**To:** Chair design
**From:** Engineering manager
**Subject:** Kick-off, office swivel chair

Our contract customers want a high-backed office swivel chair with headrest and armrests for people who sit eight hours a day. They complain of stiff seats and sweaty backs. So the seat itself must give with the pelvis, and the back must let air through. Plan for 30,000 chairs a year.

**Sitter and loads**
- Sitter up to 110 kg; 1.5 times that, at rest, leaves no permanent bend.
- Back: 350 N at mid height, with the back raised and locked.
- Each armrest: 400 N down at its middle, 150 N sideways at its highest setting.
- Headrest: 120 N rearward.
- 50,000 reclines at the firmest setting.

**Movement**
- Seat height: at least 80 mm of travel, lowest setting 420 mm or less, unloaded.
- Back leans at least 18° and locks at any angle; the seat tilts at most half as much.
- Recline resistance set to the sitter's weight by hand, without tools.
- Seat gives at least 3° forward, back and to each side. It must stay attached if the part that gives breaks.
- Height travel: armrests 70 mm, back 55 mm, headrest 40 mm.
- At least 430 mm clear between armrests.
- No lever needs more than 60 N.

**Fit**
- Trade spares must fit: lifts with a 50 mm lower and a 28 mm upper taper, both 1°26'16" a side, and castors with 11 x 22 mm stems.
- The base, castors in any position, stays inside a 760 mm circle.
- Mass 22 kg at most.

**Making it**
- Works cost: €110.
- We press and weld sheet steel, mould plastics and sew. Our presses take blanks up to 450 mm long.
- The final line has hand tools only.

## Design

## What the sitter does to the chair

At 1.5 times 110 kg the seat carries 1,620 N. A sitter who perches can put nearly all of it on one leg, so I size the leg for that. The locked back sees 350 N about 454 mm above its hinge when raised: 159 Nm. The armrest's sideways push at full height is the worst case for its support.

## Four choices that set the layout

| Question | Options | Decision |
|---|---|---|
| Base | One pressing; moulded star; five pressed legs welded to a hub | A 606 mm star exceeds our 450 mm blank. In glass-filled nylon at 60 MPa, a leg with 5 mm walls needs about 60 mm of depth, against 43 in steel. Five legs from one die win. |
| Recline | Seat and back tilt as one; four-bar linkage | As one, 18° lifts the seat's front edge, 305 mm ahead of the pivot, by 94 mm. At 7° it rises 37 mm. Linkage. |
| Lock | Toothed catch; friction pack | Teeth hold only at steps, and the brief asks for any angle. Friction pack. |
| Seat movement | Ball joint with centring springs; bonded rubber block | The block is bearing and spring in one piece and needs no grease. Rubber. |

The cost aim keeps the mechanism in folded sheet from our own presses, mostly 3 mm, instead of bought castings.

## Base and column

Each leg is an open-bottomed channel of 2 mm S355, 33 mm wide at the root. A castor that trails outward touches the floor 281 mm from the hub's wall. With all the load on one leg: 1,620 N x 281 mm / 1,550 mm³ = 294 MPa, under the 355 MPa yield.

Legs that fall outward to the castors would hold the hub 47 mm higher, and the seat would come no lower than 462 mm. So the legs rise outward over the castors, from a hub 43 mm above the floor. The column's foot clears the floor by 19 mm.

The lift is a bought gas spring with 95 mm of stroke. Its tapers lock themselves when someone sits down, so the final line needs no press.

## Back and seat at different rates

The seat carrier turns 7° about a pivot just behind the column. A link on the cross shaft forces the back carrier through 21.7°, a ratio of 3.1.

A 269 N/mm die spring sits 72 mm ahead of the seat pivot. Its preload runs from 2 to 7.5 mm, or 538 to 2,018 N. A knob under the front sets it in 5.5 / 1.5 = 3.7 turns. Reclining adds 72 x sin 7° = 8.8 mm, so the spring reaches 4.4 kN. The spring's foot tilts with the seat carrier and bends the knob's bolt at each recline, hence M10.

## Holding any angle

Eight slotted leaves on each side lie between washers on the cross shaft. A cam on the rear paddle clamps them through disc springs. The 32 faces at 2,000 N and a friction coefficient of 0.12 hold 7.7 kN. Over the 13.5 mm slot and 21.7° (0.379 rad) that averages 274 Nm at the back. I estimate 233 Nm fully reclined, still above 159. The slot ends are also the recline stops.

## A seat that gives but can't come off

The rubber is 115 mm across and 24 high, bonded between two 4 mm plates. Four ties hang from the seat through 16 mm holes in the lower plate. Rubber buffers on them stop the tilt: 4.8 mm of gap at 67 mm from the middle is 4.1°. If the bond tears, the ties still hold the seat.

## Arms, back and headrest

The armrest's bar is 50 x 6 S355 with seven notches 13 mm apart. The back slides on an 80 x 8 steel upright in four 16 mm steps, the headrest post in four of 12. Open mesh, stretched over a moulded frame, lets air through. A hook strip sewn to its edge holds it without glue.

## Pieces and processes

| Pieces | Material | Process and what it asks |
|---|---|---|
| Legs | S355, 2 mm | Blanked, drawn, welded, chromed; open underside for the bath |
| Hub, taper socket | S235 | Turned from tube; weldable |
| Housing, carriers, link | S355, 3 mm | Progressive die; one thickness, pivot seats masked from powder |
| Arm brackets, upright | S355, 6 and 8 mm | Progressive die; generous bend radii |
| Leaves, clutch washers | S235 | Compound die; phosphated, kept dry |
| Pivot and anchor pins | 23MnB4 | Cold headed, hardened, ground |
| Spring bar | Sintered steel | Pressed; no undercuts |
| Seat board, back frame, spine, arm parts, headrest shell | PA6-GF30 | Injection moulded; even walls, draft |
| Column and mechanism covers | PP | Injection moulded |
| Castor sockets, knob | PA6 | Injection moulded; the knob round its nut |
| Joint rubber, buffers | Natural rubber | Vulcanised between the plates; cut from sheet |
| Cushions, covers | Foam, woven cloth | Foamed in closed moulds; cut, sewn, glued |

**Bought:** gas spring, castors, die and disc springs, thrust bearing, PTFE bushes, threaded inserts, mesh and hook strip by the metre, and standard fasteners.

## Order of assembly

1. Weld and plate the base; weld and coat the housing.
2. Fit the lift lever. Join link and back carrier, thread washers and leaves on in turn, then fit the lock lever with its cam, with paste on the cam and its pin only.
3. Lay the spring, its bar and the bolt in the seat carrier, bolt the rubber joint on top, pin the carrier on, and draw the spring down with the knob.
4. Upholster seat and headrest; stretch the mesh; build the arms.
5. Bolt the seat on with its ties, then fit the mechanism's cover, arms and back.
6. Push sockets, castors and column into the base, and set the chair on the column.

## Check against the brief

- **110 kg, and 1.5 times that:** met in the legs with the castor trailing outward, 294 MPa, but not with it turned sideways: twisted freely, the open channel sees 1,620 x 22 x 2 / 290 = 246 MPa of shear, and S355 yields at 205. The legs need thicker sheet or a closed underside; their twist, the mechanism and the moulded seat board are then to be tested.
- **Back, 350 N:** met in the upright, 350 x 436 / 853 = 179 MPa, and by calculation in the lock; the linkage and the moulded spine are to be tested.
- **Armrests:** met in the bar, 113 MPa for 400 N down and about 150 MPa for 150 N sideways; the plastic parts are to be tested.
- **Headrest, 120 N:** to be tested.
- **50,000 reclines:** to be tested, the knob's bolt first.
- **Seat travel:** met, 95 mm.
- **Lowest seat, 420 mm:** met on nominal sizes, at 415 mm in the seat's middle; the cushion's rim stands up to 12 mm higher, and misses. The customers must say where they measure; if at the rim, the cushion must be thinner. The mechanism's underside comes down to 244 mm, and mechanism, joint and cushion add 171. That leaves 5 mm for the spread of foam and tapers, which has yet to be added up. The low hub gains the height: with a high one, a column tube 42 mm shorter would cost roughly that much stroke and miss the 80 mm travel.
- **Recline and ratio:** met, 21.7° against 7°.
- **Lock at any angle:** met by calculation; friction is to be tested.
- **Weight setting:** met, with a hand knob that takes 3.7 turns from softest to firmest.
- **Seat gives 3°:** met in the stops, 4.1° forward, back and sideways, about 3° on the diagonals; the rubber's stiffness is to be tested.
- **Seat stays attached:** met by the ties, whose 22 mm washers can't pass the 16 mm holes.
- **Height travel:** met, with arms 78, back 64 and headrest 48 mm.
- **Between armrests:** met, 477 mm.
- **Levers, 60 N:** to be tested. The lift paddle works out at 90 x 43 / 139 = 28 N. The lock paddle is estimated at 47 N, but may pass the limit if its cam runs dry; its rod must then be longer.
- **Trade spares:** met, with 50 and 28 mm tapers of 1°26'16" a side and sockets for 11 x 22 mm stems.
- **Base circle:** met, 691 mm with the castors at their worst angle.
- **Mass:** met, 19.6 kg.
- **Works cost:** not costed; to be worked out against the €110 before release.
- **Blanks and final line:** met; the longest pressing unfolds to under 400 mm, and the last joints are screws, snaps and tapers.

Weak spots still open: the arm bar begins to yield at about 350 N sideways. The upright begins to yield at about the 667 N of the American back test, and the legs at about 9.8 kN on the hub with all castors trailing outward (5 x 355 x 1,550 / 281). Locked, the pin fits leave about 1° of play at the back. We must ask the customers whether they want the American tests, which would take thicker steel, and less play, which would take closer holes.

design.py (build123d, millimetres) builds the pieces and their assembly, and ends with product, the parts list, where each made piece names the folder of its shop programs. Its other words: bodies: what moves as one, the first standing still; joins: how the copies of a body hold; joints: a tree, each at 0 in the pose drawn; stops: copies that meet at the end of a range; loops: pins that close a linkage; couples: gears, screws, belts and cables; followers: pushed along until they touch; springs: their two ends; order: each copy with the way it comes from, and how far; show: about six seconds of the product at work; along: threaded on before the wire is fixed; seat: steadied by a rider; carries: the load of its use; yearly: how many are made in a year; spec: the ratings, loads, sizes and flows of such a product; turn: leaves its place by turning. Part 1 of 3:

FILE: design.py
"""Office swivel chair: five-star base, gas column, synchronous recline, rubber seat joint, mesh back, headrest and arms."""
from math import atan2, copysign, cos, hypot, pi, radians, sin, tan

from build123d import *
from build123d.topology.shape_core import SkipClean


# Base and castors
LEGS, BASE_TURN, CASTOR_CIRCLE_R = 5, -105.5, 290
LEG_T, LEG_ROOT_W, LEG_NOSE_D, LEG_EDGE_R = 2, 33, 26, 9
LEG_CROWN = [(20, 90), (160, 103.5), (304, 108)]  # rises outward over the castors, so that the hub sits low
NOSE_Z, NOSE_TUBE_H, NOSE_TUBE_WALL = 73, 24, 2
HUB_D, HUB_RIM_D, HUB_RIM_H, HUB_RIM_R, HUB_Z, HUB_H = 62, 70, 3, 2, 43, 52
STEM_D, STEM_L, STEM_BORE, CUP_FLANGE, CUP_L = 11, 22, 11.3, 2, 29.5  # castor stem 11 x 22
STEM_RING_Z, STEM_RING_W = 16, 2
WHEEL_D, WHEEL_W, CASTOR_W, TRAIL = 60, 14, 46, 22

# Gas column: 50 and 28 mm standard faces, tapered 1 deg 26' 16"
TUBE_D, GAS_D, GAS_TIP_D, TAPER = 50, 28, 26.3, tan(radians(1 + 26 / 60 + 16 / 3600))
TUBE_Z, TUBE_FLOOR, TUBE_TOP, LIFT = 19, 43, 208, (-55, 40)
SHROUD_D, SHROUD_H, SHROUD_WALL, SHROUD_Z, SKIRT_D, SKIRT_H = 61, 81, 2.8, -4, 55.5, 57
LIP_H, BARB = 3, 0.7

# Mechanism; places are (y, z) from the housing's underside on the column's axis
MECH_Z, T, BEND_R = 299, 3, 3
HOUSING_W, HOUSING_FRONT, HOUSING_TOP, CARRIER_W, CARRIER_TOP = 66, -99, 70, 75, 81
BACK_CARRIER_TOP, LINK_W, LINK_WEB = 82, 57.6, -19.5
MAIN, HINGE, KNEE, SHAFT, ANCHOR = (8, 44), (130, 64), (92, 54), (76, 20), (128, 12)  # four-bar and clutch pins
SEAT_TILT, LEAF_STROKE = 7, 13.5  # the back leans 22 degrees with it
PIN_D, PIVOT_D, SLIP_D, PLAY = 10, 9.97, 10.1, 0.3  # ground pins lie in reamed holes and bushes
BUSH_D, BUSH_L, BUSH_FLANGE, PIVOT_TUBE_D, SPACER_D = 12, 7, 1, 16, 14
INSIDE_W, LINK_PIN_L, SPACER_L = HOUSING_W - 2 * T - 0.2, CARRIER_W - 2 * T - 0.6, HOUSING_W - 2 * T - 0.5
SOCKET_D, SOCKET_NECK_D, SOCKET_Z, SOCKET_TOP, GAS_TOP, BRIDGE_L, BRIDGE_Z = 40, 36, -28, 32, 6, 52, 28
STIRRUP_W, STIRRUP_T, STIRRUP_Z = 58.6, 5, T + 1
SPRING_Y, SPRING_Z, SPRING_D, SPRING_BORE, SPRING_L = -64, STIRRUP_Z + STIRRUP_T, 39, 21, 62  # die spring 40 x 64 at its softest setting
BAR_W, BAR_T, BAR_SPIGOT, BAR_TRAVEL, BAR_Z = 40, 4.5, 12, 5.5, SPRING_Z + SPRING_L
BOLT_D, BOLT_PITCH, BOLT_FLATS, BOLT_HOLE, BOLT_SEAT, KNOB_NUT_T = 10, 1.5, 16, 11, 1.5, 8.4  # M10 of class 8.8 or better
STOP_TUBE_D, STOP_TUBE_L, THRUST_D, THRUST_T = 13, BAR_Z - BAR_SPIGOT - BAR_TRAVEL - T, 24, 5.75
KNOB_D, KNOB_H, KNOB_Z, KNOB_FLUTES, KNOB_FLOOR, KNOB_PLATE_W, KNOB_PLATE_T = 56, 46, -6, 20, 3, 54, 5
KNOB_NUT_Z, NUT_CHAMFER = -KNOB_PLATE_T - THRUST_T - KNOB_NUT_T, 1
LEAVES, LEAF_T, LEAF_W, WASHER_T, DISCS_L, CAM_WASHER_T = 8, 1.2, 21, 0.8, 5.8, 4  # a pack on each side
SHAFT_L, SHAFT_THREAD, NUT_T, KEY_Y, KEY_W = 160, 32, 5, 49, 12  # the plain shank runs through both packs
CAM_HIGH, CAM_LOW, CAM_SWING, CAM_W, CAM_T, CAM_ROD_Z, LOCK_DROP = 17, 14.8, 40, 17.6, 2.5, 10.5, 37
PACK_X = HOUSING_W / 2 + LEAVES * LEAF_T + (LEAVES + 1) * WASHER_T
CAM_X, NUT_X = -PACK_X - DISCS_L - CAM_WASHER_T - CAM_HIGH, PACK_X + CAM_WASHER_T
ROD_D, ROD_BEND_R, LEVER_Z, LEVER_PIVOT_X, LEVER_KNEE_X, LEVER_DROP, LEVER_SWING = 10, 20, 20.5, -43, -55, 31, 9.2
LEVER_TIP_X, LEVER_GAP, ROD_WAY_D, RIVET_D = 6, 2, 15, 5
ROD_WAY_Z = LEVER_Z - (ROD_WAY_D - ROD_D) / 2
LEVER_REACH, LOCK_ROD_START, LOCK_REACH, CLEVIS_W, CLEVIS_WEB = 59, 11, 89, 16, -12
PADDLE_GRIP, PADDLE_NECK, PADDLE_BORE, PADDLE_PIN_Y, PADDLE_PIN_D = 30, 35, 10.1, 15, 3
LOCK_ROD_L = LOCK_REACH + PADDLE_GRIP - LOCK_ROD_START
TRAY_W, TRAY_FRONT, TRAY_BACK, TRAY_H, TRAY_WALL = 200, -143, 60, 21, 2.5
TRAY_REAR_W, TRAY_LIP, TRAY_STEP = 176, 5, (-72, -50)  # narrow and low under the arm brackets, to leave room for a finger

# Seat joint
JOINT_Y, JOINT_W, JOINT_TILT, JOINT_TWIST, PLATE_T, RUBBER_D, RUBBER_H = -25, 160, 4, 1.4, 4, 115, 24
LOWER_PLATE_L, UPPER_PLATE_L = 164, 210
CARRIER_SCREWS = [(x, JOINT_Y + y) for x in (-18, 18) for y in (-72, 72)]
TRAY_SCREWS = [(x, y) for x in (-72, 72) for y in (-22, 50)]
TIE_REACH, TIE_D, TIE_BORE, TIE_HOLE, TIE_GAP, TIE_WASHER_T = 56, 12, 7, 16, 4.8, 2
BUFFER_D, BUFFER_BORE, BUFFER_T = 22, TIE_D - 0.4, 3
TIES = [(x, JOINT_Y + y) for x in (-TIE_REACH, TIE_REACH) for y in (-TIE_REACH, TIE_REACH)]
TIE_L = RUBBER_H + PLATE_T + TIE_GAP + BUFFER_T

# Upholstery; a skin is the foam's face, in rows of (inset from the outline, height) from the hem round to the middle
CLOTH, BOARD_T, DECK_H, HEM, BOARD_Z = 1, 4, 16, 16, MECH_Z + CARRIER_TOP + 2 * PLATE_T + RUBBER_H
WIDEST = 4  # the cover's panels lap from this row of a skin to the one before
SEAT_W, SEAT_D, SEAT_Y, SEAT_Z, NOSE_RISE, NOSE_W = 454, 430, -82, BOARD_Z + 1, 36, 250
SEAT_SKIN = [(34, 1), (24, 5), (12, 17), (1, 32), (1, 44), (5, 55), (13, 62), (25, 67), (42, 67), (66, 64), (96, 60), (130, 57), (163, 56), (195, 56)]
SEAT_RIBS_X, SEAT_RIBS_Y = (-140, -115, -84, -56, 0, 56, 84, 115, 140), (-31, 1, 21, 34, 47, 60, 73, 86, 99, 113, 135)
INSERT_D, INSERT_L, INSERT_FLANGE_D, INSERT_FLANGE_T = 8, 12, 19, 1.5  # M6 tee inserts
HEAD_W, HEAD_H, HEAD_Y, HEAD_Z, HEAD_WRAP, HEAD_ROLL, HEAD_ARCH = 244, 200, 174, 1116, 16, 56, 18
HEAD_SKIN = [(18, 1), (12, 3), (6, 8), (1, 15), (1, 25), (4, 33), (9, 39), (17, 45), (28, 49), (43, 51), (61, 52), (81, 52), (101, 52)]
HEAD_PIVOT, HEAD_TILT, EAR_T, KNUCKLE_R, KNUCKLE_TOP = (-8, -30), 15, 3.5, 11, 7.5

# Back; drawn as seen from the front, places are (across, up) or (up, forward) from the foot of the spine's rear face
BACK_Y, BACK_Z = 214, 473
BACK_OUTLINE = [(0, 3, 900), (207, 19, 25), (223, 145, 420), (170, 360, 600), (149, 549, 148)]
MESH_CURVE = [(-5, 63), (168, 141, 160), (348, 41, 500), (560, -16)]
MESH_T, MESH_PITCH, MESH_HOLE, MESH_EDGE, FRAME_W, FRAME_H, FRAME_T, FRAME_R = 0.5, (7.5, 6.5), (3.8, 3.2), 8, 29, 17, 4, 3
STRIP_T, STRIP_LEG = 1.5, 8
FRAME_EDGE = STRIP_T + MESH_T
SPINE_OUTLINE = [(66, 7, 10), (78, 150, 180), (36, 285, 300), (24, 420, 400), (26, 547, 8)]
SPINE_FORK = [(-33, 197, 5), (33, 197, 5), (0, 322, 2)]
SPINE_REAR = [(-40, 0), (235, 0, 300), (415, -58, 200), (600, -58)]
SPINE_FRONT = [(-40, 30), (225, 30, 300), (440, -32, 300), (600, -36)]
FRAME_SCREWS = [(-22, 22, 55), (22, 22, 55), (-11, 532, -34), (11, 532, -34)]
UPRIGHT_W, UPRIGHT_T, UPRIGHT_R, UPRIGHT_TOP, UPRIGHT_TOE, UPRIGHT_PLAY = 80, 8, 12, 186, 146, 0.4
UPRIGHT_FOOT = MECH_Z + BACK_CARRIER_TOP - BACK_Z
UPRIGHT_SCREWS = [(x, y) for x in (-16.5, 16.5) for y in (157, 176)]
RACK_Y, RACK_PITCH, RACK_STEPS, PEG_Y, PEG_D, PAWL_PIVOT, PAWL_SWING = 70, 16, 4, -10, 8.4, (114, -11.6), 7.5
GUIDE_W, GUIDE_H, GUIDE_Y, GUIDE_T, GUIDE_SCREW_X = 116, 38, (-30, 191), 3, 49
GUIDE_SCREWS = [(x, y) for x in (-GUIDE_SCREW_X, GUIDE_SCREW_X) for y in (45, 170)]
POST_W, POST_T, POST_Z, HOLDER_Y, DETENT_PITCH, DETENT_STEPS, BALL_D = 26, 14, -58.2, (447, 523), 12, 4, 8
HOLDER_SCREWS = [(x, y) for x in (-19.5, 19.5) for y in (457, 513)]
DETENT_Y, BALL_Z = sum(HOLDER_Y) / 2, POST_Z - POST_T - 2.8
COIL_D, COIL_WIRE, COIL_L, COIL_FREE = 8, 0.9, 20, 28  # the spring of all four catches

# Arms; places are from the middle of the sleeve's foot
ARM_X, ARM_Y, ARM_Z, BRACKET_W, BRACKET_T, BRACKET_R = 270, -22, 446, 50, 6, 9
BRACKET_TOP, BRACKET_FOOT, FOOT_W, FOOT_FLARE, GUIDE_PLAY = 155, 166, 78, (66, 88), 0.2
BRACKET_SCREWS = [(-110, -26), (-110, 26), (-155, 0)]  # the outer two take the pull
NOTCH_PITCH, NOTCHES = 13, range(-1, 6)
LATCH_PIVOT, LATCH_PIN, LATCH_SPRING, LATCH_SWING, LATCH_T, LATCH_X, DOWEL_D = (8, 179), (8, 59), (-32, 163), 4.05, 4, 3.5, 6
SLEEVE_ROWS = [(0, 19, -29, 29), (163, 24.5, -43, 32), (177, 25.5, -44, 41)]  # height, width, front, rear
SLEEVE_WALL, SLEEVE_TOP, SLEEVE_PANEL, TRIGGER_SILL = 2.5, SLEEVE_ROWS[-1][0], 0.7, 145
GUIDE_L = BRACKET_TOP - NOTCHES[-1] * NOTCH_PITCH
PAD_W, PAD_L, PAD_H, PAD_Y, PAD_Z, PAD_WALL, PAD_SCREWS = 63, 210, 18, -24, 173, 3, [(0, -59), (0, 50)]

DRAFT, DRILL_POINT, PRESS = tan(radians(0.6)), tan(radians(31)), 0.04  # PRESS is the interference on a radius
UP = (Align.CENTER, Align.CENTER, Align.MIN)
FLIP, TO_RIGHT, TO_LEFT = Rot(180, 0, 0), Rot(0, 90, 0), Rot(0, -90, 0)


def path(corners, inset=0.0, closed=True):
    """A line through (x, y, radius) corners, moved by inset to its left; closed ones run anticlockwise."""
    points, bends = [Vector(c[:2]) for c in corners], []
    for k, corner in enumerate(corners):
        a, b = (points[k] - points[k - 1]).normalized(), (points[(k + 1) % len(points)] - points[k]).normalized()
        if not closed:
            a, b = (b, b) if k == 0 else (a, a) if k == len(points) - 1 else (a, b)
        turn, left = atan2(a.cross(b).Z, a.dot(b)), Vector(0, 0, 1).cross(a + b).normalized()
        point = points[k] + left * (inset / cos(turn / 2))
        r = max(corner[2] - copysign(1, turn) * inset, corner[2] / 8) if len(corner) > 2 else 0
        reach = r * tan(abs(turn) / 2)
        bends.append((point - a * reach, point + left * copysign(r / cos(turn / 2) - r, turn), point + b * reach))
    edges = []
    for k, bend in enumerate(bends):
        if (k or closed) and (bend[0] - bends[k - 1][2]).length > 1e-5:
            edges.append(Edge.make_line(bends[k - 1][2], bend[0]))
        if (bend[2] - bend[0]).length > 1e-5:
            edges.append(Edge.make_three_point_arc(*bend))
    return Wire(edges)


def mirrored(half):
    return half + [(-c[0], *c[1:]) for c in reversed(half) if c[0]]


def oblong(x0, x1, y0, y1, r=0):
    return [(x, y, r) if r else (x, y) for x, y in ((x0, y0), (x1, y0), (x1, y1), (x0, y1))]


def prism(corners, z0, z1, inset=0.0, draft=0.0, plane=Plane.XY):
    """The outline raised from z0 to z1; it shrinks by draft for each mm of the way."""
    if not draft:
        return Solid.extrude(plane.offset(z0) * Face(path(corners, inset)), plane.z_dir * (z1 - z0))
    return Solid.make_loft([plane.offset(z) * path(corners, inset + draft * abs(z - z0)) for z in (z0, z1)], ruled=True)


def band(curve, a, b, width, plane=Plane.YZ):
    """The strip between two offsets of a side curve."""
    one, other = path(curve, a, False), path(curve, b, False)
    face = Face(Wire([*one.edges(), *other.edges(), Edge.make_line(one @ 0, other @ 0), Edge.make_line(one @ 1, other @ 1)]))
    return Solid.extrude(plane.offset(-width / 2) * face, plane.z_dir * width)


def behind(curve, offset=0.0, width=600):
    """All that lies behind a side curve of the back, or under one of the paddle."""
    line = path(curve, offset, False)
    a, b = line @ 0, line @ 1
    face = Face(Wire([*line.edges(), *Wire.make_polygon([b, (b.X, -300), (a.X, -300), a], close=False).edges()]))
    return Solid.extrude(Plane.YZ.offset(-width / 2) * face, (width, 0, 0))


def channel(width, web, rim, side, t=T, r=BEND_R):
    """Sheet folded along y, its web's outside at z = web and its walls toward z = rim, cut to a side outline."""
    half, way = width / 2, copysign(1, rim - web)
    section = [(-half, rim), (-half, web, r + t), (half, web, r + t), (half, rim)]
    return band(section, 0, way * t, 600, Plane.XZ) & prism(side, -width, width, plane=Plane.YZ)


def cross_holes(places, d):
    with Locations(*[(0, *p) for p in places]):
        Cylinder(d / 2, 200, rotation=(0, 90, 0), mode=Mode.SUBTRACT)


def hexagon(flats, z0, z1):
    return prism([(flats / 3 ** 0.5 * cos(k * pi / 3), flats / 3 ** 0.5 * sin(k * pi / 3)) for k in range(6)], z0, z1)


def peg(d, z0, z1, x=0, y=0, draft=DRAFT):
    """A drafted round, d across at z0."""
    plane, height = Plane((x, y, z0), (1, 0, 0), (0, 0, z1 - z0)), abs(z1 - z0)
    return Solid.make_cone(d / 2, d / 2 - draft * height, height, plane) if draft else Solid.make_cylinder(d / 2, height, plane)


def turned(profile):
    """A solid of revolution from (radius, z, corner radius) corners."""
    with BuildPart() as part:
        with BuildSketch(Plane.XZ):
            add(Face(path(profile)))
        revolve()
    return part.part


def tube(outer, bore, length):
    return turned(oblong(bore / 2, outer / 2, 0, length))


# Base

def leg_dome(inset=0.0, floor=40):
    """The leg's closed outer form, or what lies inset within it."""
    root, nose = LEG_ROOT_W / 2 - inset, LEG_NOSE_D / 2 - inset
    with BuildPart() as part:
        with BuildSketch(Plane.XY.offset(floor)):
            with BuildLine():
                flank = Line((20, -root), (CASTOR_CIRCLE_R, -nose))
                tip = TangentArc(flank @ 1, (CASTOR_CIRCLE_R, nose), tangent=flank % 1)
                Polyline(tip @ 1, (20, root), flank @ 0)
            make_face()
        extrude(amount=150 - floor)
        crown = Edge.make_three_point_arc(*LEG_CROWN)
        add(Solid.make_cylinder(crown.radius - inset, 100, Plane((crown.arc_center.X, -50, crown.arc_center.Y), (0, 0, -1), (0, 1, 0))), mode=Mode.INTERSECT)
        fillet([e for e in part.edges() if e.center().X > 21 and e.bounding_box().min.Z > floor + 1], LEG_EDGE_R - inset)
    return part.part


def make_leg():
    with BuildPart() as part:
        add(leg_dome())
        add(leg_dome(LEG_T, 30), mode=Mode.SUBTRACT)
        add(prism([(0, 0), (320, 0), (320, NOSE_Z), (277, NOSE_Z, 40), (0, 45)], -30, 30, plane=Plane.XZ), mode=Mode.SUBTRACT)
        Cylinder(HUB_D / 2, 200, align=UP, mode=Mode.SUBTRACT)
    return part.part


NOSE_TUBE_D = LEG_NOSE_D - 2 * LEG_T


def make_hub():
    r, rim, mouth, neck = HUB_D / 2, HUB_RIM_D / 2, TUBE_D / 2, HUB_H - HUB_RIM_H
    return turned([(mouth - HUB_H * TAPER, 0), (r - 1, 0), (r, 1), (r, neck), (rim, neck), (rim, HUB_H, HUB_RIM_R), (mouth, HUB_H)])


def make_nose_tube():
    return tube(NOSE_TUBE_D, NOSE_TUBE_D - 2 * NOSE_TUBE_WALL, NOSE_TUBE_H)


def cup_slits():
    return [prism(oblong(-1.2, 1.2, STEM_L - 8, CUP_L + 5, 1), 0, side * NOSE_TUBE_D, draft=-DRAFT, plane=Plane.YZ) for side in (-1, 1)]


def make_castor_socket():
    """Its slit end snaps over the top of the nose tube."""
    seat, rim, bore, hook = NOSE_TUBE_D / 2 - NOSE_TUBE_WALL + PRESS, NOSE_TUBE_D / 2, STEM_BORE / 2, CUP_FLANGE + NOSE_TUBE_H + 0.4
    with BuildPart() as part:
        add(turned([(bore, 0), (rim, 0), (rim, CUP_FLANGE - 0.1), (seat, CUP_FLANGE), (seat, hook), (seat + 0.6, hook + 0.05), (seat - 0.5, CUP_L - 0.2), (bore, CUP_L)]))
        add(cup_slits(), mode=Mode.SUBTRACT)
    return part.part


def make_castor_stem():
    """It slides into the socket; only its spring ring grips."""
    r, grip, top = STEM_D / 2, STEM_BORE / 2 + PRESS, STEM_RING_Z + STEM_RING_W
    ring = [(r, STEM_RING_Z - 0.5), (grip, STEM_RING_Z), (grip, top), (r, top + 0.5)]
    return turned([(0, -24), (4, -24), (4, -3), (8, -3), (8, 0), (r, 0), *ring, (r, STEM_L, 1), (0, STEM_L)])


def make_castor_body():
    top, width = NOSE_Z - CUP_FLANGE - 3, CASTOR_W - 2 * WHEEL_W - 1
    with BuildPart() as part:
        add(prism([(-8.5, 22, 8), (TRAIL + 6, 20), (TRAIL + 28, 24), (TRAIL + 29, WHEEL_D - 1, 28), (-8.5, WHEEL_D - 1)], -width / 2, width / 2, plane=Plane.XZ))
        add(turned([(0, 30), (8, 30), (8, WHEEL_D - 6), (10.5, WHEEL_D), (10.5, top, 2), (0, top)]))
        add(Pos(0, 0, top - 21.2) * Solid.make_cylinder(4.05, 30), mode=Mode.SUBTRACT)
        with Locations((TRAIL, 0, WHEEL_D / 2)):
            Cylinder(4.1, CASTOR_W, rotation=(90, 0, 0), mode=Mode.SUBTRACT)
    return part.part


def make_castor_wheels():
    r, out, inside = WHEEL_D / 2, CASTOR_W / 2, CASTOR_W / 2 - WHEEL_W
    half = [(4, inside - 0.3), (8, inside - 0.3), (8, inside), (r, inside, 2), (r, out - 1, 4), (r - 5, out - 1), (r - 6, out), (0, out)]
    return Rot(90, 0, 0) * turned([(c[0], -c[1], *c[2:]) for c in reversed(half)] + half)


# Column

def make_column_tube():
    top, foot = HUB_Z + HUB_H, TUBE_D / 2 - 58 * TAPER
    return turned([(0, TUBE_Z), (22, TUBE_Z, 2), (22, top - 64), (foot, top - 58), (TUBE_D / 2, top), (TUBE_D / 2, TUBE_TOP, 2), (GAS_D / 2 + 0.05, TUBE_TOP), (GAS_D / 2 + 0.05, TUBE_FLOOR), (0, TUBE_FLOOR)])


def make_gas_spring():
    foot = TUBE_FLOOR - LIFT[0] - MECH_Z
    return turned([(0, foot), (GAS_D / 2, foot), (GAS_D / 2, GAS_TOP - (GAS_D - GAS_TIP_D) / 2 / TAPER), (GAS_TIP_D / 2, GAS_TOP), (4.05, GAS_TOP), (4.05, -16), (0, -16)])


def make_release_pin():
    top = LEVER_Z - ROD_D / 2 - LEVER_GAP
    return turned([(0, -9.5), (4, -9.5), (4, top, 2), (0, top)])


def make_shroud():
    """Its neck snaps into the socket's groove, and the skirt's bead into a groove above its lower lip."""
    r, w, neck, lip, flare = SHROUD_D / 2, SHROUD_WALL, SOCKET_D / 2 + 0.1, SKIRT_D / 2 + 0.3, SHROUD_H / 2 * DRAFT
    return turned([(lip + 0.3, -SHROUD_H), (r + flare, -SHROUD_H), (r - flare, 0, 7), (neck - BARB, 0), (neck - BARB, -LIP_H), (neck, -LIP_H), (neck + 0.2, -10), (neck + 1.8, -10), (neck + 2, -w),
                   (r - w - flare, -w, 4), (lip, LIP_H + 2 - SHROUD_H), (lip + BARB, LIP_H + 1.2 - SHROUD_H), (lip + BARB + 0.1, LIP_H - SHROUD_H), (lip, LIP_H - SHROUD_H)])


def make_skirt():
    r, bore = SKIRT_D / 2 + 0.2, TUBE_D / 2 + 0.3
    return turned([(bore, -SKIRT_H), (r - 0.7, -SKIRT_H), (r, LIP_H), (r + BARB, LIP_H), (r + BARB, LIP_H + 1.2), (r - 0.1, LIP_H + 2), (r - 0.3, LIP_H + 6), (bore + 0.7, LIP_H + 6)])

# Mechanism

def make_housing():
    half, front, bend = HOUSING_W / 2, HOUSING_FRONT + T + 0.3, T + BEND_R
    side = [(HOUSING_FRONT + bend + 1, -1), (30, -1), (30, bend + 1), (SHAFT[0] + 13, bend + 1, 12), (SHAFT[0] + 13, 30, 13), (30, MAIN[1] + 16, 10), (-14, MAIN[1] + 16, 10), (-34, HOUSING_TOP, 6),
            (front, HOUSING_TOP, 4), (front, bend + 1), (HOUSING_FRONT + bend + 1, bend + 1)]
    with BuildPart() as part:
        add(channel(HOUSING_W, 0, 80, side))
        nose = band([(HOUSING_FRONT, 48), (HOUSING_FRONT, 0, bend), (-80, 0)], 0, T, HOUSING_W)
        add(nose & prism(mirrored([(half - bend - 1, -1), (half - bend - 1, bend + 1), (half, bend + 1, 2), (half, 46, 3)]), 60, 110, plane=Plane.XZ))
        cross_holes([MAIN], PIVOT_TUBE_D + 0.2)
        cross_holes([SHAFT], SLIP_D)
        with BuildSketch(Plane.YZ):
            with Locations((0, LEVER_Z - 1)):
                SlotOverall(ROD_D + 4, ROD_D + 2 * PLAY, rotation=90)
        extrude(amount=-half, mode=Mode.SUBTRACT)
        add(prism(oblong(KEY_Y - PLAY, KEY_Y + T + PLAY, SHAFT[1] - KEY_W / 2 - PLAY, SHAFT[1] + KEY_W / 2 + PLAY), 0, half, plane=Plane.YZ), mode=Mode.SUBTRACT)
        Cylinder(SOCKET_NECK_D / 2 + 0.1, 3 * T, mode=Mode.SUBTRACT)
        with Locations((0, SPRING_Y)):
            Cylinder(BOLT_HOLE / 2, 3 * T, mode=Mode.SUBTRACT)
    return part.part


def make_pivot_tube():
    """Seats the main pivot's bushes over their whole length."""
    return tube(PIVOT_TUBE_D, BUSH_D, HOUSING_W)


def make_knob_plate():
    """Spreads the spring's pull to the housing's walls."""
    with BuildPart() as part:
        add(prism(oblong(-KNOB_PLATE_W / 2, KNOB_PLATE_W / 2, -KNOB_D / 2, KNOB_D / 2, 5), 0, KNOB_PLATE_T))
        Hole(BOLT_HOLE / 2)
    return part.part


def make_taper_socket():
    """The cross hole stops the lift rod both ways, so that its stroke is set in the piece that seats the gas spring."""
    r, neck, (mouth, end) = SOCKET_D / 2, SOCKET_NECK_D / 2, (GAS_TIP_D / 2 + (GAS_TOP - z) * TAPER for z in (SOCKET_Z, SOCKET_TOP))
    groove = [(r, SHROUD_Z - LIP_H), (r - BARB, SHROUD_Z - LIP_H), (r - BARB, SHROUD_Z + 1), (r, SHROUD_Z + 1)]
    with BuildPart() as part:
        add(turned([(mouth, SOCKET_Z), (r - 1, SOCKET_Z), (r, SOCKET_Z + 1), *groove, (r, 0), (neck, 0), (neck, SOCKET_TOP - 1), (neck - 1, SOCKET_TOP), (end, SOCKET_TOP)]))
        with Locations((0, 0, ROD_WAY_Z)):
            Cylinder(ROD_WAY_D / 2, r, rotation=(0, -90, 0), align=UP, mode=Mode.SUBTRACT)
    return part.part


def make_bridge_plate():
    """Ties the socket's top to the housing's walls."""
    with BuildPart() as part:
        add(prism(oblong(-INSIDE_W / 2, INSIDE_W / 2, -BRIDGE_L / 2, BRIDGE_L / 2, 3), 0, T))
        Hole(SOCKET_NECK_D / 2 + 0.1)
    return part.part


def make_seat_carrier():
    low, rear = MAIN[1] - 13, HINGE[0] + 12
    side = [(-107, 90), (-107, 58, 6), (-60, 50, 30), (MAIN[0] - 10, low, 10), (MAIN[0] + 12, low, 10), (SHAFT[0] - 6, KNEE[1] - 6, 30), (rear, HINGE[1] - 14, 12), (rear, 90)]
    with BuildPart() as part:
        add(channel(CARRIER_W, CARRIER_TOP, 0, side))
        cross_holes([MAIN, HINGE], PIN_D)
        with Locations(*[(x, y, CARRIER_TOP) for x, y in CARRIER_SCREWS]):
            Hole(3.3, 2 * T)
        with Locations((0, SPRING_Y, CARRIER_TOP)):
            Hole(BOLT_D + 1, 2 * T)  # way in for the knob's bolt
    return part.part


def make_back_carrier():
    eye, shoulder, web = 12, BACK_CARRIER_TOP - T - BEND_R, UPRIGHT_TOE - 1
    side = [(KNEE[0] - eye, KNEE[1] + 8, 11), (KNEE[0] - eye, KNEE[1] - 10, 11), (106, 38, 15), (ANCHOR[0] - eye, ANCHOR[1] - eye, 10), (ANCHOR[0] + eye, ANCHOR[1] - eye, 10),
            (200, 54, 8), (200, 90), (web, 90), (web, shoulder), (HINGE[0] - 4, shoulder, 20)]
    with BuildPart() as part:
        add(channel(HOUSING_W, BACK_CARRIER_TOP, -10, side))
        cross_holes([HINGE], BUSH_D)
        cross_holes([KNEE, ANCHOR], PIN_D)
        with Locations(*[(x, y, BACK_CARRIER_TOP) for x, y in UPRIGHT_SCREWS]):
            Hole(4.5, 2 * T)
    return part.part


def span(a, b):
    """Length and slope of the line between two pins."""
    return hypot(b[0] - a[0], b[1] - a[1]), atan2(b[1] - a[1], b[0] - a[0]) * 180 / pi


def make_link():
    length, eye = span(SHAFT, KNEE)[0], 12
    with BuildPart() as part:
        add(channel(LINK_W, LINK_WEB, 20, [(-eye - 1, -20), (length + eye - 1, -20), (length + eye - 1, eye - 1, eye - 1), (-eye - 1, eye + 1, eye)]))
        cross_holes([(0, 0)], SPACER_D + 0.2)
        cross_holes([(length, 0)], BUSH_D)
    return part.part


def make_link_pin():
    return Solid.make_cylinder(PIVOT_D / 2, LINK_PIN_L)


def make_spacer_tube():
    """The link's bearing on the cross shaft; it also keeps the housing's walls apart under the clutch's clamp."""
    return tube(SPACER_D, SLIP_D, SPACER_L)


def make_stirrup():
    with BuildPart() as part:
        add(channel(STIRRUP_W, 0, CARRIER_TOP - T - STIRRUP_Z, oblong(-26, 30, -1, 90), STIRRUP_T, STIRRUP_T))
        with BuildSketch():
            with Locations((0, 2.25)):
                SlotCenterToCenter(4.5, STOP_TUBE_D + 1, rotation=90)
        extrude(amount=STIRRUP_T, mode=Mode.SUBTRACT)
    return part.part


BAR_L, SPIGOT_D, BAR_HOLE = STIRRUP_W - 2 * STIRRUP_T - 1, SPRING_BORE - 1, BOLT_D + PLAY
BAR_OUTLINE = oblong(-BAR_L / 2, BAR_L / 2, -BAR_W / 2, BAR_W / 2, 4)


def make_spring_bar():
    """The stirrup's legs keep it from turning, its pocket keys the bolt's head, and its spigot centres the spring."""
    with BuildPart() as part:
        add(prism(BAR_OUTLINE, 0, BAR_T))
        add(peg(SPIGOT_D, 0, -BAR_SPIGOT, draft=0))
        add(hexagon(BOLT_FLATS + 0.2, BOLT_SEAT, BAR_T), mode=Mode.SUBTRACT)
        Hole(BAR_HOLE / 2)
    return part.part


def make_stop_tube():
    """The spring bar lands on it at the firmest setting."""
    return tube(STOP_TUBE_D, BOLT_HOLE, STOP_TUBE_L)


def make_knob_nut():
    r, rim = BOLT_FLATS / 2, BOLT_FLATS / 3 ** 0.5 + 0.1
    chamfered = turned([(0, 0), (r - 0.1, 0), (rim, NUT_CHAMFER), (rim, KNOB_NUT_T - NUT_CHAMFER), (r - 0.1, KNOB_NUT_T), (0, KNOB_NUT_T)])
    return make_nut(BOLT_D, BOLT_FLATS, KNOB_NUT_T) & chamfered


def make_knob():
    """Moulded round its nut and over the nut's chamfers. The nut bears on the thrust bearing: the spring's force passes through no plastic."""
    r, race, seat = KNOB_D / 2, THRUST_D / 2 + 0.2, KNOB_NUT_Z - KNOB_Z
    step, floor, bore, boss = seat + KNOB_NUT_T, seat - KNOB_FLOOR, BOLT_D / 2 + 0.2, BOLT_FLATS / 2 + 4
    with BuildPart() as part:
        add(turned([(r - 3.4, -KNOB_H), (r + 0.3, -KNOB_H), (r - 0.3, -6, 3), (22, -6), (21.8, 0, 1.5), (race + 0.1, 0), (race, step), (bore, step), (bore + 0.1, floor), (boss, floor), (boss + 0.2, step - 3),
                    (race + 3, step - 3), (race + 3.2, -3.5), (18.5, -3.5), (18.7, -9.5), (r - 3.8, -9.5)]))
        add(Pos(0, 0, seat) * make_knob_nut(), mode=Mode.SUBTRACT)
        with PolarLocations(r + 1.6, KNOB_FLUTES, 180 / KNOB_FLUTES):
            add(peg(6, 0, -KNOB_H), mode=Mode.SUBTRACT)
    return part.part


PIVOT_GRIP, ANCHOR_GRIP, CLIP_GROOVE = CARRIER_W + 0.6, 2 * PACK_X, (9, 1.15)  # the groove takes DIN 6799 9


def pin_profile(shank, grip, grooved=True):
    """A headed pin that points down, with a groove for its E-clip."""
    r, head, end, (d, width) = shank / 2, 0.75 * PIN_D, -grip - 4.5, CLIP_GROOVE
    neck = [(r, -grip - width), (d / 2, -grip - width), (d / 2, -grip), (r, -grip)] if grooved else []
    return [(0, end), (r - 0.6, end), (r, end + 1), *neck, (r, 0), (head, 0), (head, 2.4), (head - 0.6, 3), (0, 3)]


def make_pivot_pin():
    return turned(pin_profile(PIVOT_D, PIVOT_GRIP))


def make_anchor_pin():
    return turned(pin_profile(PIVOT_D, ANCHOR_GRIP))


def make_leaf():
    """Its slot ends the recline both ways. Upright, the spring so keeps every pin of the linkage loaded, and the back has no free play."""
    length = span(ANCHOR, SHAFT)[0]
    with BuildPart() as part:
        with BuildSketch():
            with Locations((length / 2, 0)):
                SlotCenterToCenter(length + 2, LEAF_W)
            Circle(SLIP_D / 2, mode=Mode.SUBTRACT)
            with Locations((length - LEAF_STROKE / 2, 0)):
                SlotOverall(LEAF_STROKE + PIN_D, SLIP_D + 0.1, mode=Mode.SUBTRACT)
        extrude(amount=LEAF_T)
    return part.part


def make_clutch_washer():
    return tube(LEAF_W, SLIP_D, WASHER_T)


def make_key_plate():
    """Clamped between the cross shaft's nuts; its tab slides in the housing's wall and keeps the shaft from turning."""
    reach, tip = SHAFT[0] - KEY_Y, NUT_X + NUT_T + 2 * T - HOUSING_W / 2 + 2
    with BuildPart() as part:
        add(band([(-12, 0), (reach, 0, T + BEND_R), (reach, tip)], 0, T, 20))
        add(prism(mirrored([(10, -1), (10, tip - 20), (KEY_W / 2, tip - 14), (KEY_W / 2, tip, 2)]), -50, 50, plane=Plane.XZ), mode=Mode.INTERSECT)
        Hole((PIN_D + PLAY) / 2, T + 1)
    return part.part


def make_cam():
    """Two flats with a high corner between them; locked, it lies on the flat past that corner. The lever points along +y."""
    a, top = radians(CAM_SWING), CAM_ROD_Z + ROD_D / 2 + CAM_T
    corner = Vector(-CAM_LOW, -(CAM_HIGH - CAM_LOW * cos(a)) / sin(a))
    flats = [(Vector(-CAM_LOW, 20), ), (corner, 4), (corner + Vector(sin(a), -cos(a)) * 10, 1.5)]
    side = [(*tuple(p.rotate(Axis.Z, LOCK_DROP - CAM_SWING))[:2], *r) for p, *r in flats]
    with BuildPart() as part:
        add(channel(CAM_W, top, -20, [*side, (10, -11, 8), (18, 5, 6), (35, 5, 2), (35, 20)], CAM_T, 2))
        cross_holes([(0, 0)], PIN_D + 0.5)
    return part.part


LOCK_PIN_Z = LOCK_ROD_L - PADDLE_GRIP + PADDLE_PIN_Y
LIFT_PADDLE = Pos(LEVER_KNEE_X, 0, 0) * Rot(0, -LEVER_DROP, 0) * Rot(0, 0, 90) * Pos(0, LEVER_REACH, 0)


def make_lock_rod():
    with BuildPart() as part:
        Cylinder(ROD_D / 2, LOCK_ROD_L, align=UP)
        with Locations((0, 0, LOCK_PIN_Z)):
            Cylinder(PADDLE_PIN_D / 2, 2 * ROD_D, rotation=(90, 0, 0), mode=Mode.SUBTRACT)
    return part.part


def make_clevis():
    wall = LEVER_PIVOT_X + HOUSING_W / 2
    with BuildPart() as part:
        add(channel(CLEVIS_W, CLEVIS_WEB, 10, [(wall, -13), (8, -13), (8, 7.5, 5), (wall, 7.5)], CAM_T, 2))
        cross_holes([(0, 0)], RIVET_D + 0.1)
    return part.part


def make_lift_rod():
    a, length = radians(LEVER_DROP), LEVER_REACH + PADDLE_GRIP
    line = Plane.XZ * path([(LEVER_TIP_X, 0), (LEVER_KNEE_X, 0, ROD_BEND_R), (LEVER_KNEE_X - length * cos(a), -length * sin(a))], closed=False)
    with BuildPart() as part:
        with BuildSketch(Plane.YZ.offset(LEVER_TIP_X)):
            Circle(ROD_D / 2)
        sweep(path=line)
        with Locations((LEVER_PIVOT_X, 0)):
            Cylinder(RIVET_D / 2 + 0.1, 2 * ROD_D, rotation=(90, 0, 0), mode=Mode.SUBTRACT)
        with Locations(LIFT_PADDLE * Pos(0, PADDLE_PIN_Y, 0)):
            Cylinder(PADDLE_PIN_D / 2, 2 * ROD_D, mode=Mode.SUBTRACT)
    return part.part


PADDLE_PLAN = mirrored([(7, 26, 2), (20, 50, 30), (20, 90, 16)])
PADDLE_RIM, PADDLE_TOP, PADDLE_SEAM_Y = [(-40, 0), (36, 0, 5), (44, -2, 15), (72, 3.5, 40), (132, 46)], [(20, 4.5), (132, 31)], 58


def paddle_blank():
    """The neck runs along +y from the origin; the blade is hollow underneath, and a line across it marks off the tip."""
    neck = [(8.5, 0, 1.5), (7.8, PADDLE_NECK, 5)]
    with BuildPart() as part:
        add(prism(PADDLE_PLAN, -3, 30, draft=2 * DRAFT))
        add(behind(PADDLE_TOP), mode=Mode.INTERSECT)
        add(behind(PADDLE_RIM), mode=Mode.SUBTRACT)
        fillet(part.faces().sort_by(SortBy.AREA)[-1].edges(), 1.5)
        add(prism(PADDLE_PLAN, -3, 30, 3, 2 * DRAFT) & behind(PADDLE_TOP, -3) - prism(mirrored(neck), -3, 30, -0.1, -DRAFT), mode=Mode.SUBTRACT)
        add(prism(oblong(-25, 25, PADDLE_SEAM_Y, PADDLE_SEAM_Y + 0.8), 0, 30, draft=-DRAFT) - behind(PADDLE_TOP, -0.6), mode=Mode.SUBTRACT)
        add(Rot(-90, 0, 0) * turned([(0, 0), *neck, (0, PADDLE_NECK)]))
    return part.part


def make_paddle():
    bore = PADDLE_BORE / 2
    with BuildPart() as part:
        add(paddle_blank())
        add(Rot(-90, 0, 0) * turned([(0, 0), (bore, 0), (bore, PADDLE_GRIP), (0, PADDLE_GRIP + bore * DRILL_POINT)]), mode=Mode.SUBTRACT)
        add(peg(PADDLE_PIN_D, 0, -ROD_D, 0, PADDLE_PIN_Y, 0), mode=Mode.SUBTRACT)
    return part.part


BELLY_OUTLINE = oblong(-77, 77, TRAY_FRONT + 4, -35, 48)


def belly(inset=0.0):
    """The bowl under the cover's front."""
    rows = [(1, 0), (-12, 5), (-24, 15), (-33, 30), (-37, 42)]
    return Solid.make_loft([Plane.XY.offset(z + inset * e / 42) * path(BELLY_OUTLINE, e + inset * (1 - e / 60)) for z, e in rows])


TRAY_OUTLINE = mirrored([(TRAY_W / 2, TRAY_FRONT, 6), (TRAY_REAR_W / 2, TRAY_BACK + 20)])
TRAY_SLOT = oblong(-CARRIER_W / 2 - 1.5, CARRIER_W / 2 + 1.5, -110, 100, 3)


def tray_body():
    return (prism(TRAY_OUTLINE, TRAY_H, 0, draft=2 * DRAFT) + belly()).split(Plane((0, TRAY_BACK, 0), z_dir=(0, -1, 2 * DRAFT)))


def make_mechanism_cover():
    with BuildPart() as part:
        add(tray_body())
        add(prism(TRAY_OUTLINE, TRAY_H, TRAY_WALL, TRAY_WALL, 2 * DRAFT), mode=Mode.SUBTRACT)
        add(belly(TRAY_WALL), mode=Mode.SUBTRACT)
        add(prism(BELLY_OUTLINE, 0.9, 5, TRAY_WALL), mode=Mode.SUBTRACT)
        add(prism(TRAY_SLOT, -50, 50, draft=-DRAFT), mode=Mode.SUBTRACT)
        add(prism([(TRAY_STEP[0], TRAY_H), (TRAY_STEP[1], TRAY_LIP, 20), (TRAY_BACK + 1, TRAY_LIP), (TRAY_BACK + 1, TRAY_H)], -TRAY_W, TRAY_W, plane=Plane.YZ), mode=Mode.SUBTRACT)
        with Locations(*[p for p in TIES if p[1] > JOINT_Y]):
            Hole(BUFFER_D / 2 + 2.5)
        with Locations(*TRAY_SCREWS):
            Hole(2.3)
    return part.part


# Seat joint

def joint_plate(length):
    return prism(oblong(-JOINT_W / 2, JOINT_W / 2, JOINT_Y - length / 2, JOINT_Y + length / 2, 6), 0, PLATE_T)


def make_lower_plate():
    with BuildPart() as part:
        add(joint_plate(LOWER_PLATE_L))
        with Locations(*CARRIER_SCREWS):
            Hole(3.3)
        with Locations(*TRAY_SCREWS):
            Hole(2)  # M4
        with Locations(*TIES):
            Hole(TIE_HOLE / 2)
    return part.part


def make_upper_plate():
    with BuildPart() as part:
        add(joint_plate(UPPER_PLATE_L))
        with Locations(*TIES):
            Hole(3.3)
    return part.part


def make_joint_rubber():
    r = RUBBER_D / 2
    return turned([(0, 0), (r + 4, 0), (r + 4, 1), (r, 2, 3), (r, RUBBER_H - 2, 3), (r + 4, RUBBER_H - 1), (r + 4, RUBBER_H), (0, RUBBER_H)])


def make_tie_sleeve():
    """Four hang from the seat through the lower plate: they keep the seat on without the rubber's bond, and end its twist."""
    return tube(TIE_D, TIE_BORE, TIE_L)


def make_buffer():
    """Stretched onto a tie sleeve; it meets the lower plate from below at full tilt."""
    return tube(BUFFER_D, BUFFER_BORE, BUFFER_T)


# Upholstery

def squircle(t, inset, width, depth, n):
    a, b = width / 2 - inset, depth / 2 - inset + (width - depth) / 2 * (2 * inset / width) ** 3
    r = (abs(cos(t)) ** n + abs(sin(t)) ** n) ** (-1 / n)
    return a * r * cos(t), b * r * sin(t)


def saddle(x, y, crown=0):
    """A nose rises between the thighs, the top falls to the front edge and the flanks turn up."""
    front = sin(min(max(-y - 60, 0) / 145, 1) * pi / 2) ** 2
    nose = NOSE_RISE * cos(min(abs(x) / NOSE_W, 0.5) * pi) ** 2
    flank = 9 * (max(abs(x) - 175, 0) / 50) ** 2 * (1 - crown)
    return front * (nose - (28 + nose / 4) * crown) + (1 - front) * flank


def seat_form(t, inset, h, crown):
    x, y = squircle(t, inset, SEAT_W, SEAT_D, 3)
    return x, y, h + saddle(x, y, crown)


def head_form(t, inset, h, crown):
    """Narrower at the top, arched over the back, wrapped round the head and rolled at the neck."""
    x, y = squircle(t, inset, HEAD_W, HEAD_H, 4.6 - 1.2 * sin(t))
    x *= 1 - 0.4 * y / HEAD_H
    y += HEAD_ARCH * (1 - (x / 130) ** 2) * (0.5 - y / HEAD_H)
    return x, y, h + HEAD_WRAP * (x / 130) ** 2 - HEAD_ROLL * ((y - HEAD_PIVOT[0]) / 100) ** 2


SEAT_PAD, HEAD_PAD = (seat_form, SEAT_SKIN, SEAT_W / 2), (head_form, HEAD_SKIN, HEAD_W / 2)


def lofted(pad, *runs):
    """A solid whose section from the middle outward and back is these runs of (inset, height, crown, lift along the normal, slope) rows."""
    form, _, middle = pad

    def point(t, row, lift, slope):
        p = Vector(form(t, *row))
        around, along = Vector(form(t + 0.01, *row)) - p, Vector(form(t, *(Vector(row) + slope * 0.01))) - p
        return p + around.cross(along).normalized() * lift

    def ring(inset, h, crown=0, lift=0, slope=Vector(1, 0, 0)):
        if inset == middle:
            return Vertex(*form(0, inset, h + lift, crown))
        p = [point((k + 1) * pi / 24, (inset, h, crown), lift, slope) for k in range(52)]
        ways = [((p[k + 1] - p[k - 1]) * 8 - p[k + 2] + p[k - 2]) / 12 for k in range(2, 50, 6)]
        return Wire([Edge.make_spline(p[6 * k + 2:6 * k + 9], [ways[k], ways[(k + 1) % 8]], parameters=list(range(7)), scale=False) for k in range(8)])

    solid = Solid(Shell([face for run in runs for face in Shell.make_loft([ring(*row) for row in run], ruled=len(run) == 2).faces()]))
    return solid.fix()

def skin(pad, lift=0):
    """The run from the hem to the middle of the top, lifted off the foam."""
    _, rows, middle = pad
    top = max(h for _, h in rows)
    rows = [Vector(u, h, (h - CLOTH) / (top - CLOTH)) for u, h in (*rows, (middle, rows[-1][1]))]
    slopes = [Vector(-1, 0, 0), *[(c - a).normalized() for a, c in zip(rows, rows[2:])], Vector(1, 0, 0)]
    slopes[WIDEST - 1:WIDEST + 1] = 2 * [(rows[WIDEST] - rows[WIDEST - 1]).normalized()]
    return [(*row, lift, slope) for row, slope in zip(rows, slopes)]


def lap(pad, lift=0):
    """The run down the seam."""
    return [skin(pad, lift)[k] for k in (WIDEST, WIDEST - 1)]


def deck(pad, side):
    """The run of the board's underside (0) or top (1), from its edge to the middle."""
    _, rows, middle = pad
    edge = rows[0][0] + 0.2 * side
    return [(edge + (middle - edge) * k / 10, CLOTH + side * BOARD_T) for k in range(10)] + [(middle, CLOTH + side * BOARD_T)]


def board_edge(pad):
    return [deck(pad, side)[0] for side in (0, 1)]


def top_panel(pad):
    """Its overlocked edge laps the border and is stitched through it."""
    outer, inner = lap(pad, CLOTH), lap(pad)
    return lofted(pad, skin(pad, CLOTH)[WIDEST:], outer, [outer[1], inner[1]], inner, skin(pad)[WIDEST:])


def border_runs(pad, lift=0):
    """Down the seam inside the top panel, round under the board, and on to the hem's edge."""
    seam, run = lap(pad, lift - CLOTH), skin(pad, lift)[WIDEST - 2::-1]
    return seam, [seam[1], *run], [(run[-1][0] + k * HEM / 2, *run[-1][1:]) for k in range(3)]


def border(pad):
    outer, inner = border_runs(pad, CLOTH), border_runs(pad)
    return lofted(pad, *outer, [outer[2][-1], inner[2][-1]], *inner, [outer[0][0], inner[0][0]])


def cushion_runs(pad):
    top, (seam, run, _) = skin(pad)[WIDEST:], border_runs(pad)
    return top, [top[0], seam[0]], seam, run, board_edge(pad), deck(pad, 1)


def cushion(pad):
    return lofted(pad, *cushion_runs(pad))


def board(pad):
    return lofted(pad, deck(pad, 0), board_edge(pad), deck(pad, 1))


def seat_well(inset=0.0, floor=3):
    """The raised middle of the seat board."""
    return prism(mirrored([(180, -56, 25), (180, 160, 105)]), DECK_H + BOARD_T - inset, floor, inset + 1, -4 * DRAFT)


def seat_gussets():
    """Ribs on top of the board that carry its front from the well."""
    middle, ways = CLOTH + BOARD_T / 2, range(-135, -50, 10)
    sides = [[*[(y, middle + saddle(x, y)) for y in ways], (ways[-1] + 3, middle), (ways[-1] + 3, DECK_H + BOARD_T - 1)] for x in SEAT_RIBS_X]
    return [prism(oblong(x - 1.8, x + 1.8, -140, -45), 0, 40, draft=DRAFT) & prism(side, x - 3, x + 3, plane=Plane.YZ) for x, side in zip(SEAT_RIBS_X, sides)]


def make_seat_cover():
    return top_panel(SEAT_PAD)


def make_seat_border():  # the cover is sewn from two panels
    return border(SEAT_PAD)


def make_seat_foam():
    return cushion(SEAT_PAD) - seat_well() - seat_gussets()


ARM_SCREWS = [(side * (ARM_X + x), ARM_Y + y) for side in (-1, 1) for x, y in BRACKET_SCREWS]
INSERTS = [(x, y - SEAT_Y) for x, y in TIES + ARM_SCREWS]


def seat_ribs():
    """Ribs and insert bosses in the well."""
    ribs = [oblong(-200, 200, y - 1.6, y + 1.6) for y in SEAT_RIBS_Y] + [oblong(x - 1.6, x + 1.6, -100, 170) for x in SEAT_RIBS_X]
    with BuildPart() as part:
        add([prism(rib, DECK_H + 1, CLOTH + 0.5, draft=DRAFT) for rib in ribs])
        add(seat_well(BOARD_T / 2, 0), mode=Mode.INTERSECT)
        add([prism(oblong(-TIE_REACH, TIE_REACH, y - 1.4, y + 1.4), CLOTH + 1, BOARD_Z - SEAT_Z, draft=DRAFT) for y in (SEAT_RIBS_Y[0], SEAT_RIBS_Y[-1])])  # these bear on the upper plate
        add([seat_well() - seat_well(BOARD_T, 0), *[peg(15, DECK_H + 2, BOARD_Z - SEAT_Z, x, y) for x, y in INSERTS]])
    return part.part


def insert_holes():
    return [peg(INSERT_D, DECK_H + BOARD_T, BOARD_Z - SEAT_Z, x, y) for x, y in INSERTS]


def make_seat_board():
    with BuildPart() as part:
        add(board(SEAT_PAD))
        add(seat_well(BOARD_T, -5), mode=Mode.SUBTRACT)
        add(seat_ribs())
        add(seat_gussets())
        add(insert_holes(), mode=Mode.SUBTRACT)
    return part.part


def make_headrest_cover():
    return top_panel(HEAD_PAD)


def make_headrest_border():  # the cover is sewn from two panels
    return border(HEAD_PAD)


def make_headrest_foam():
    return cushion(HEAD_PAD)


def head_ears():
    """Two ears grip the post's knuckle; the rib between them ends the tilt."""
    (y, z), stop = HEAD_PIVOT, KNUCKLE_TOP * cos(radians(HEAD_TILT)) + 15 * sin(radians(HEAD_TILT))
    ear = [(y - 20, 1.2), (y - KNUCKLE_R + 2, z - KNUCKLE_R, 10), (y + KNUCKLE_R - 2, z - KNUCKLE_R, 10), (y + 20, 1.2)]
    with BuildPart() as part:
        add(prism(oblong(POST_W / 2, POST_W / 2 + EAR_T, y - 30, y + 30), 2, z - KNUCKLE_R, (z + 5) * DRAFT, DRAFT))
        add(prism(ear, 0, POST_W, plane=Plane.YZ), mode=Mode.INTERSECT)
        mirror(about=Plane.YZ)
        add(prism(oblong(-2, 2, y - 17, y + 17), 2, z + stop, draft=DRAFT))
    return part.part


def make_headrest_shell():
    with BuildPart() as part:
        add(board(HEAD_PAD))
        add(head_ears())
        cross_holes([HEAD_PIVOT], 6.4)
    return part.part


# Back

def back_prism(inset, draft):
    return prism(mirrored(BACK_OUTLINE), -60, 160, inset, draft)


def back_ring(outer, inner, front, rear, edge_r=0):
    """What lies between two insets of the outline and two offsets of the mesh's curve; the outer front edge may be rounded."""
    face = path(MESH_CURVE, front, False)
    with BuildPart() as part:
        add(back_prism(outer - 1, DRAFT))
        add(band(MESH_CURVE, front, rear, 600), mode=Mode.INTERSECT)
        if edge_r:
            rim = [e for e in part.edges() if face.distance_to((e.center().Y, e.center().Z)) < 0.01 and abs(e.center().X) > 1]
            fillet(rim, edge_r)
        add(back_prism(inner + 1, -DRAFT), mode=Mode.SUBTRACT)
    return part.part


def make_back_frame():
    with BuildPart() as part:
        add(back_ring(FRAME_EDGE, FRAME_W, -MESH_T, -FRAME_H, FRAME_R))
        add(back_ring(FRAME_EDGE + FRAME_T, FRAME_W - FRAME_T, -MESH_T - FRAME_T, -FRAME_H - 5), mode=Mode.SUBTRACT)
        for x, y, z in FRAME_SCREWS:
            add(peg(11, z, z + 30, x, y, -DRAFT) & behind(MESH_CURVE, -MESH_T - 1))
            add(peg(4.1, z, z + 30, x, y) & behind(MESH_CURVE, -MESH_T - FRAME_T), mode=Mode.SUBTRACT)
    return part.part


def make_edge_strip():
    """A U-profile, sewn to the mesh's edge and hooked over the frame's rim; the mesh's tension draws it home."""
    inside = FRAME_EDGE + FRAME_T + 0.1
    with BuildPart() as part:
        add(band(MESH_CURVE, STRIP_LEG - FRAME_H, -FRAME_H - STRIP_T, 600))
        add(back_prism(-1, DRAFT) - back_prism(inside + STRIP_T - 1, DRAFT), mode=Mode.INTERSECT)
        add(back_prism(STRIP_T - 1, DRAFT) - back_prism(inside - 1, DRAFT) - behind(MESH_CURVE, -FRAME_H), mode=Mode.SUBTRACT)
    return part.part


def mesh_rows():
    """For each row of openings: its way along the curve, and their places on the right half."""
    curve, window = path(MESH_CURVE, -MESH_T / 2, False), path(mirrored(BACK_OUTLINE), MESH_EDGE + 5)
    for row in range(int(curve.length / MESH_PITCH[1])):
        way = row * MESH_PITCH[1]
        if cuts := window.intersect(Axis((0, (curve @ (way / curve.length)).X, 0), (1, 0, 0))):
            yield way, [(k + 0.5) * MESH_PITCH[0] for k in range(round(max(v.X for v in cuts.vertices()) / MESH_PITCH[0]))]


def make_mesh():
    """Knitted with its openings, cut 4 % small and stretched round the frame's edge."""
    curve, (w, h) = Plane.YZ * path(MESH_CURVE, -MESH_T / 2, False), MESH_HOLE
    field = back_prism(MESH_EDGE, 0)
    wrap = back_ring(STRIP_T, FRAME_W, 0, -FRAME_H, FRAME_R + MESH_T) - back_ring(FRAME_EDGE, FRAME_W + 1, -MESH_T, -FRAME_H - 1, FRAME_R) - field
    rest, strips = (band(MESH_CURVE, 0, -MESH_T, 600) & field).split(Plane.YZ), []
    with SkipClean():
        for way, places in mesh_rows():
            row = Plane(curve @ (way / curve.length), (1, 0, 0), curve % (way / curve.length))
            rest, strip = rest.split(row.offset(MESH_PITCH[1] / 2), Keep.BOTH)
            strips.append(strip.cut(*[Solid.make_box(w, 4, h, Plane(row.from_local_coords((x - w / 2, -2, -h / 2)), row.x_dir, row.z_dir)) for x in places]))
        half = rest.fuse(*strips, glue=True)
        return half.fuse(half.mirror(Plane.YZ), wrap, glue=True)


def spine_body(inset=0.0):
    with BuildPart() as part:
        add(prism(mirrored(SPINE_OUTLINE), 70, -70, inset - 1, DRAFT))
        add(prism(SPINE_FORK, 70, -70, -inset, -DRAFT), mode=Mode.SUBTRACT)
        add(behind(SPINE_REAR, inset), mode=Mode.SUBTRACT)
    return part.part


def make_spine():
    top = SPINE_REAR[-1][1]
    ribs = [(oblong(x - 1.5, x + 1.5, 0, 195), 0) for x in (-GUIDE_SCREW_X, 0, GUIDE_SCREW_X)] + [(oblong(-90, 90, y - 1.6, y + 1.6), top * (y > 200)) for y in (70, 120, 170, 360, 410, 487)]
    stands = [(x, y, 0 if z > 0 else top, z) for x, y, z in FRAME_SCREWS]
    bosses = [(x, y, 0, 4.1) for x, y in GUIDE_SCREWS] + [(x, y, top, 3) for x, y in HOLDER_SCREWS]
    with BuildPart() as webs:
        add([prism(rib, z, z + 60, draft=DRAFT) for rib, z in ribs])
        add(spine_body(FRAME_T / 2), mode=Mode.INTERSECT)
    with BuildPart() as part:
        add([spine_body() - spine_body(FRAME_T), webs.part])
        add(behind(SPINE_FRONT), mode=Mode.INTERSECT)
        add([peg(17, rear + 1, z, x, y) for x, y, rear, z in stands] + [peg(2.6 * d, z + 1, z + 16, x, y) for x, y, z, d in bosses])
        add([peg(11, rear, z - FRAME_T, x, y) for x, y, rear, z in stands] + [peg(5.2, z - FRAME_T, z, x, y, 0) for x, y, _, z in stands], mode=Mode.SUBTRACT)
        add([peg(d, z, z + 13.5, x, y, 0) for x, y, z, d in bosses], mode=Mode.SUBTRACT)
    return part.part
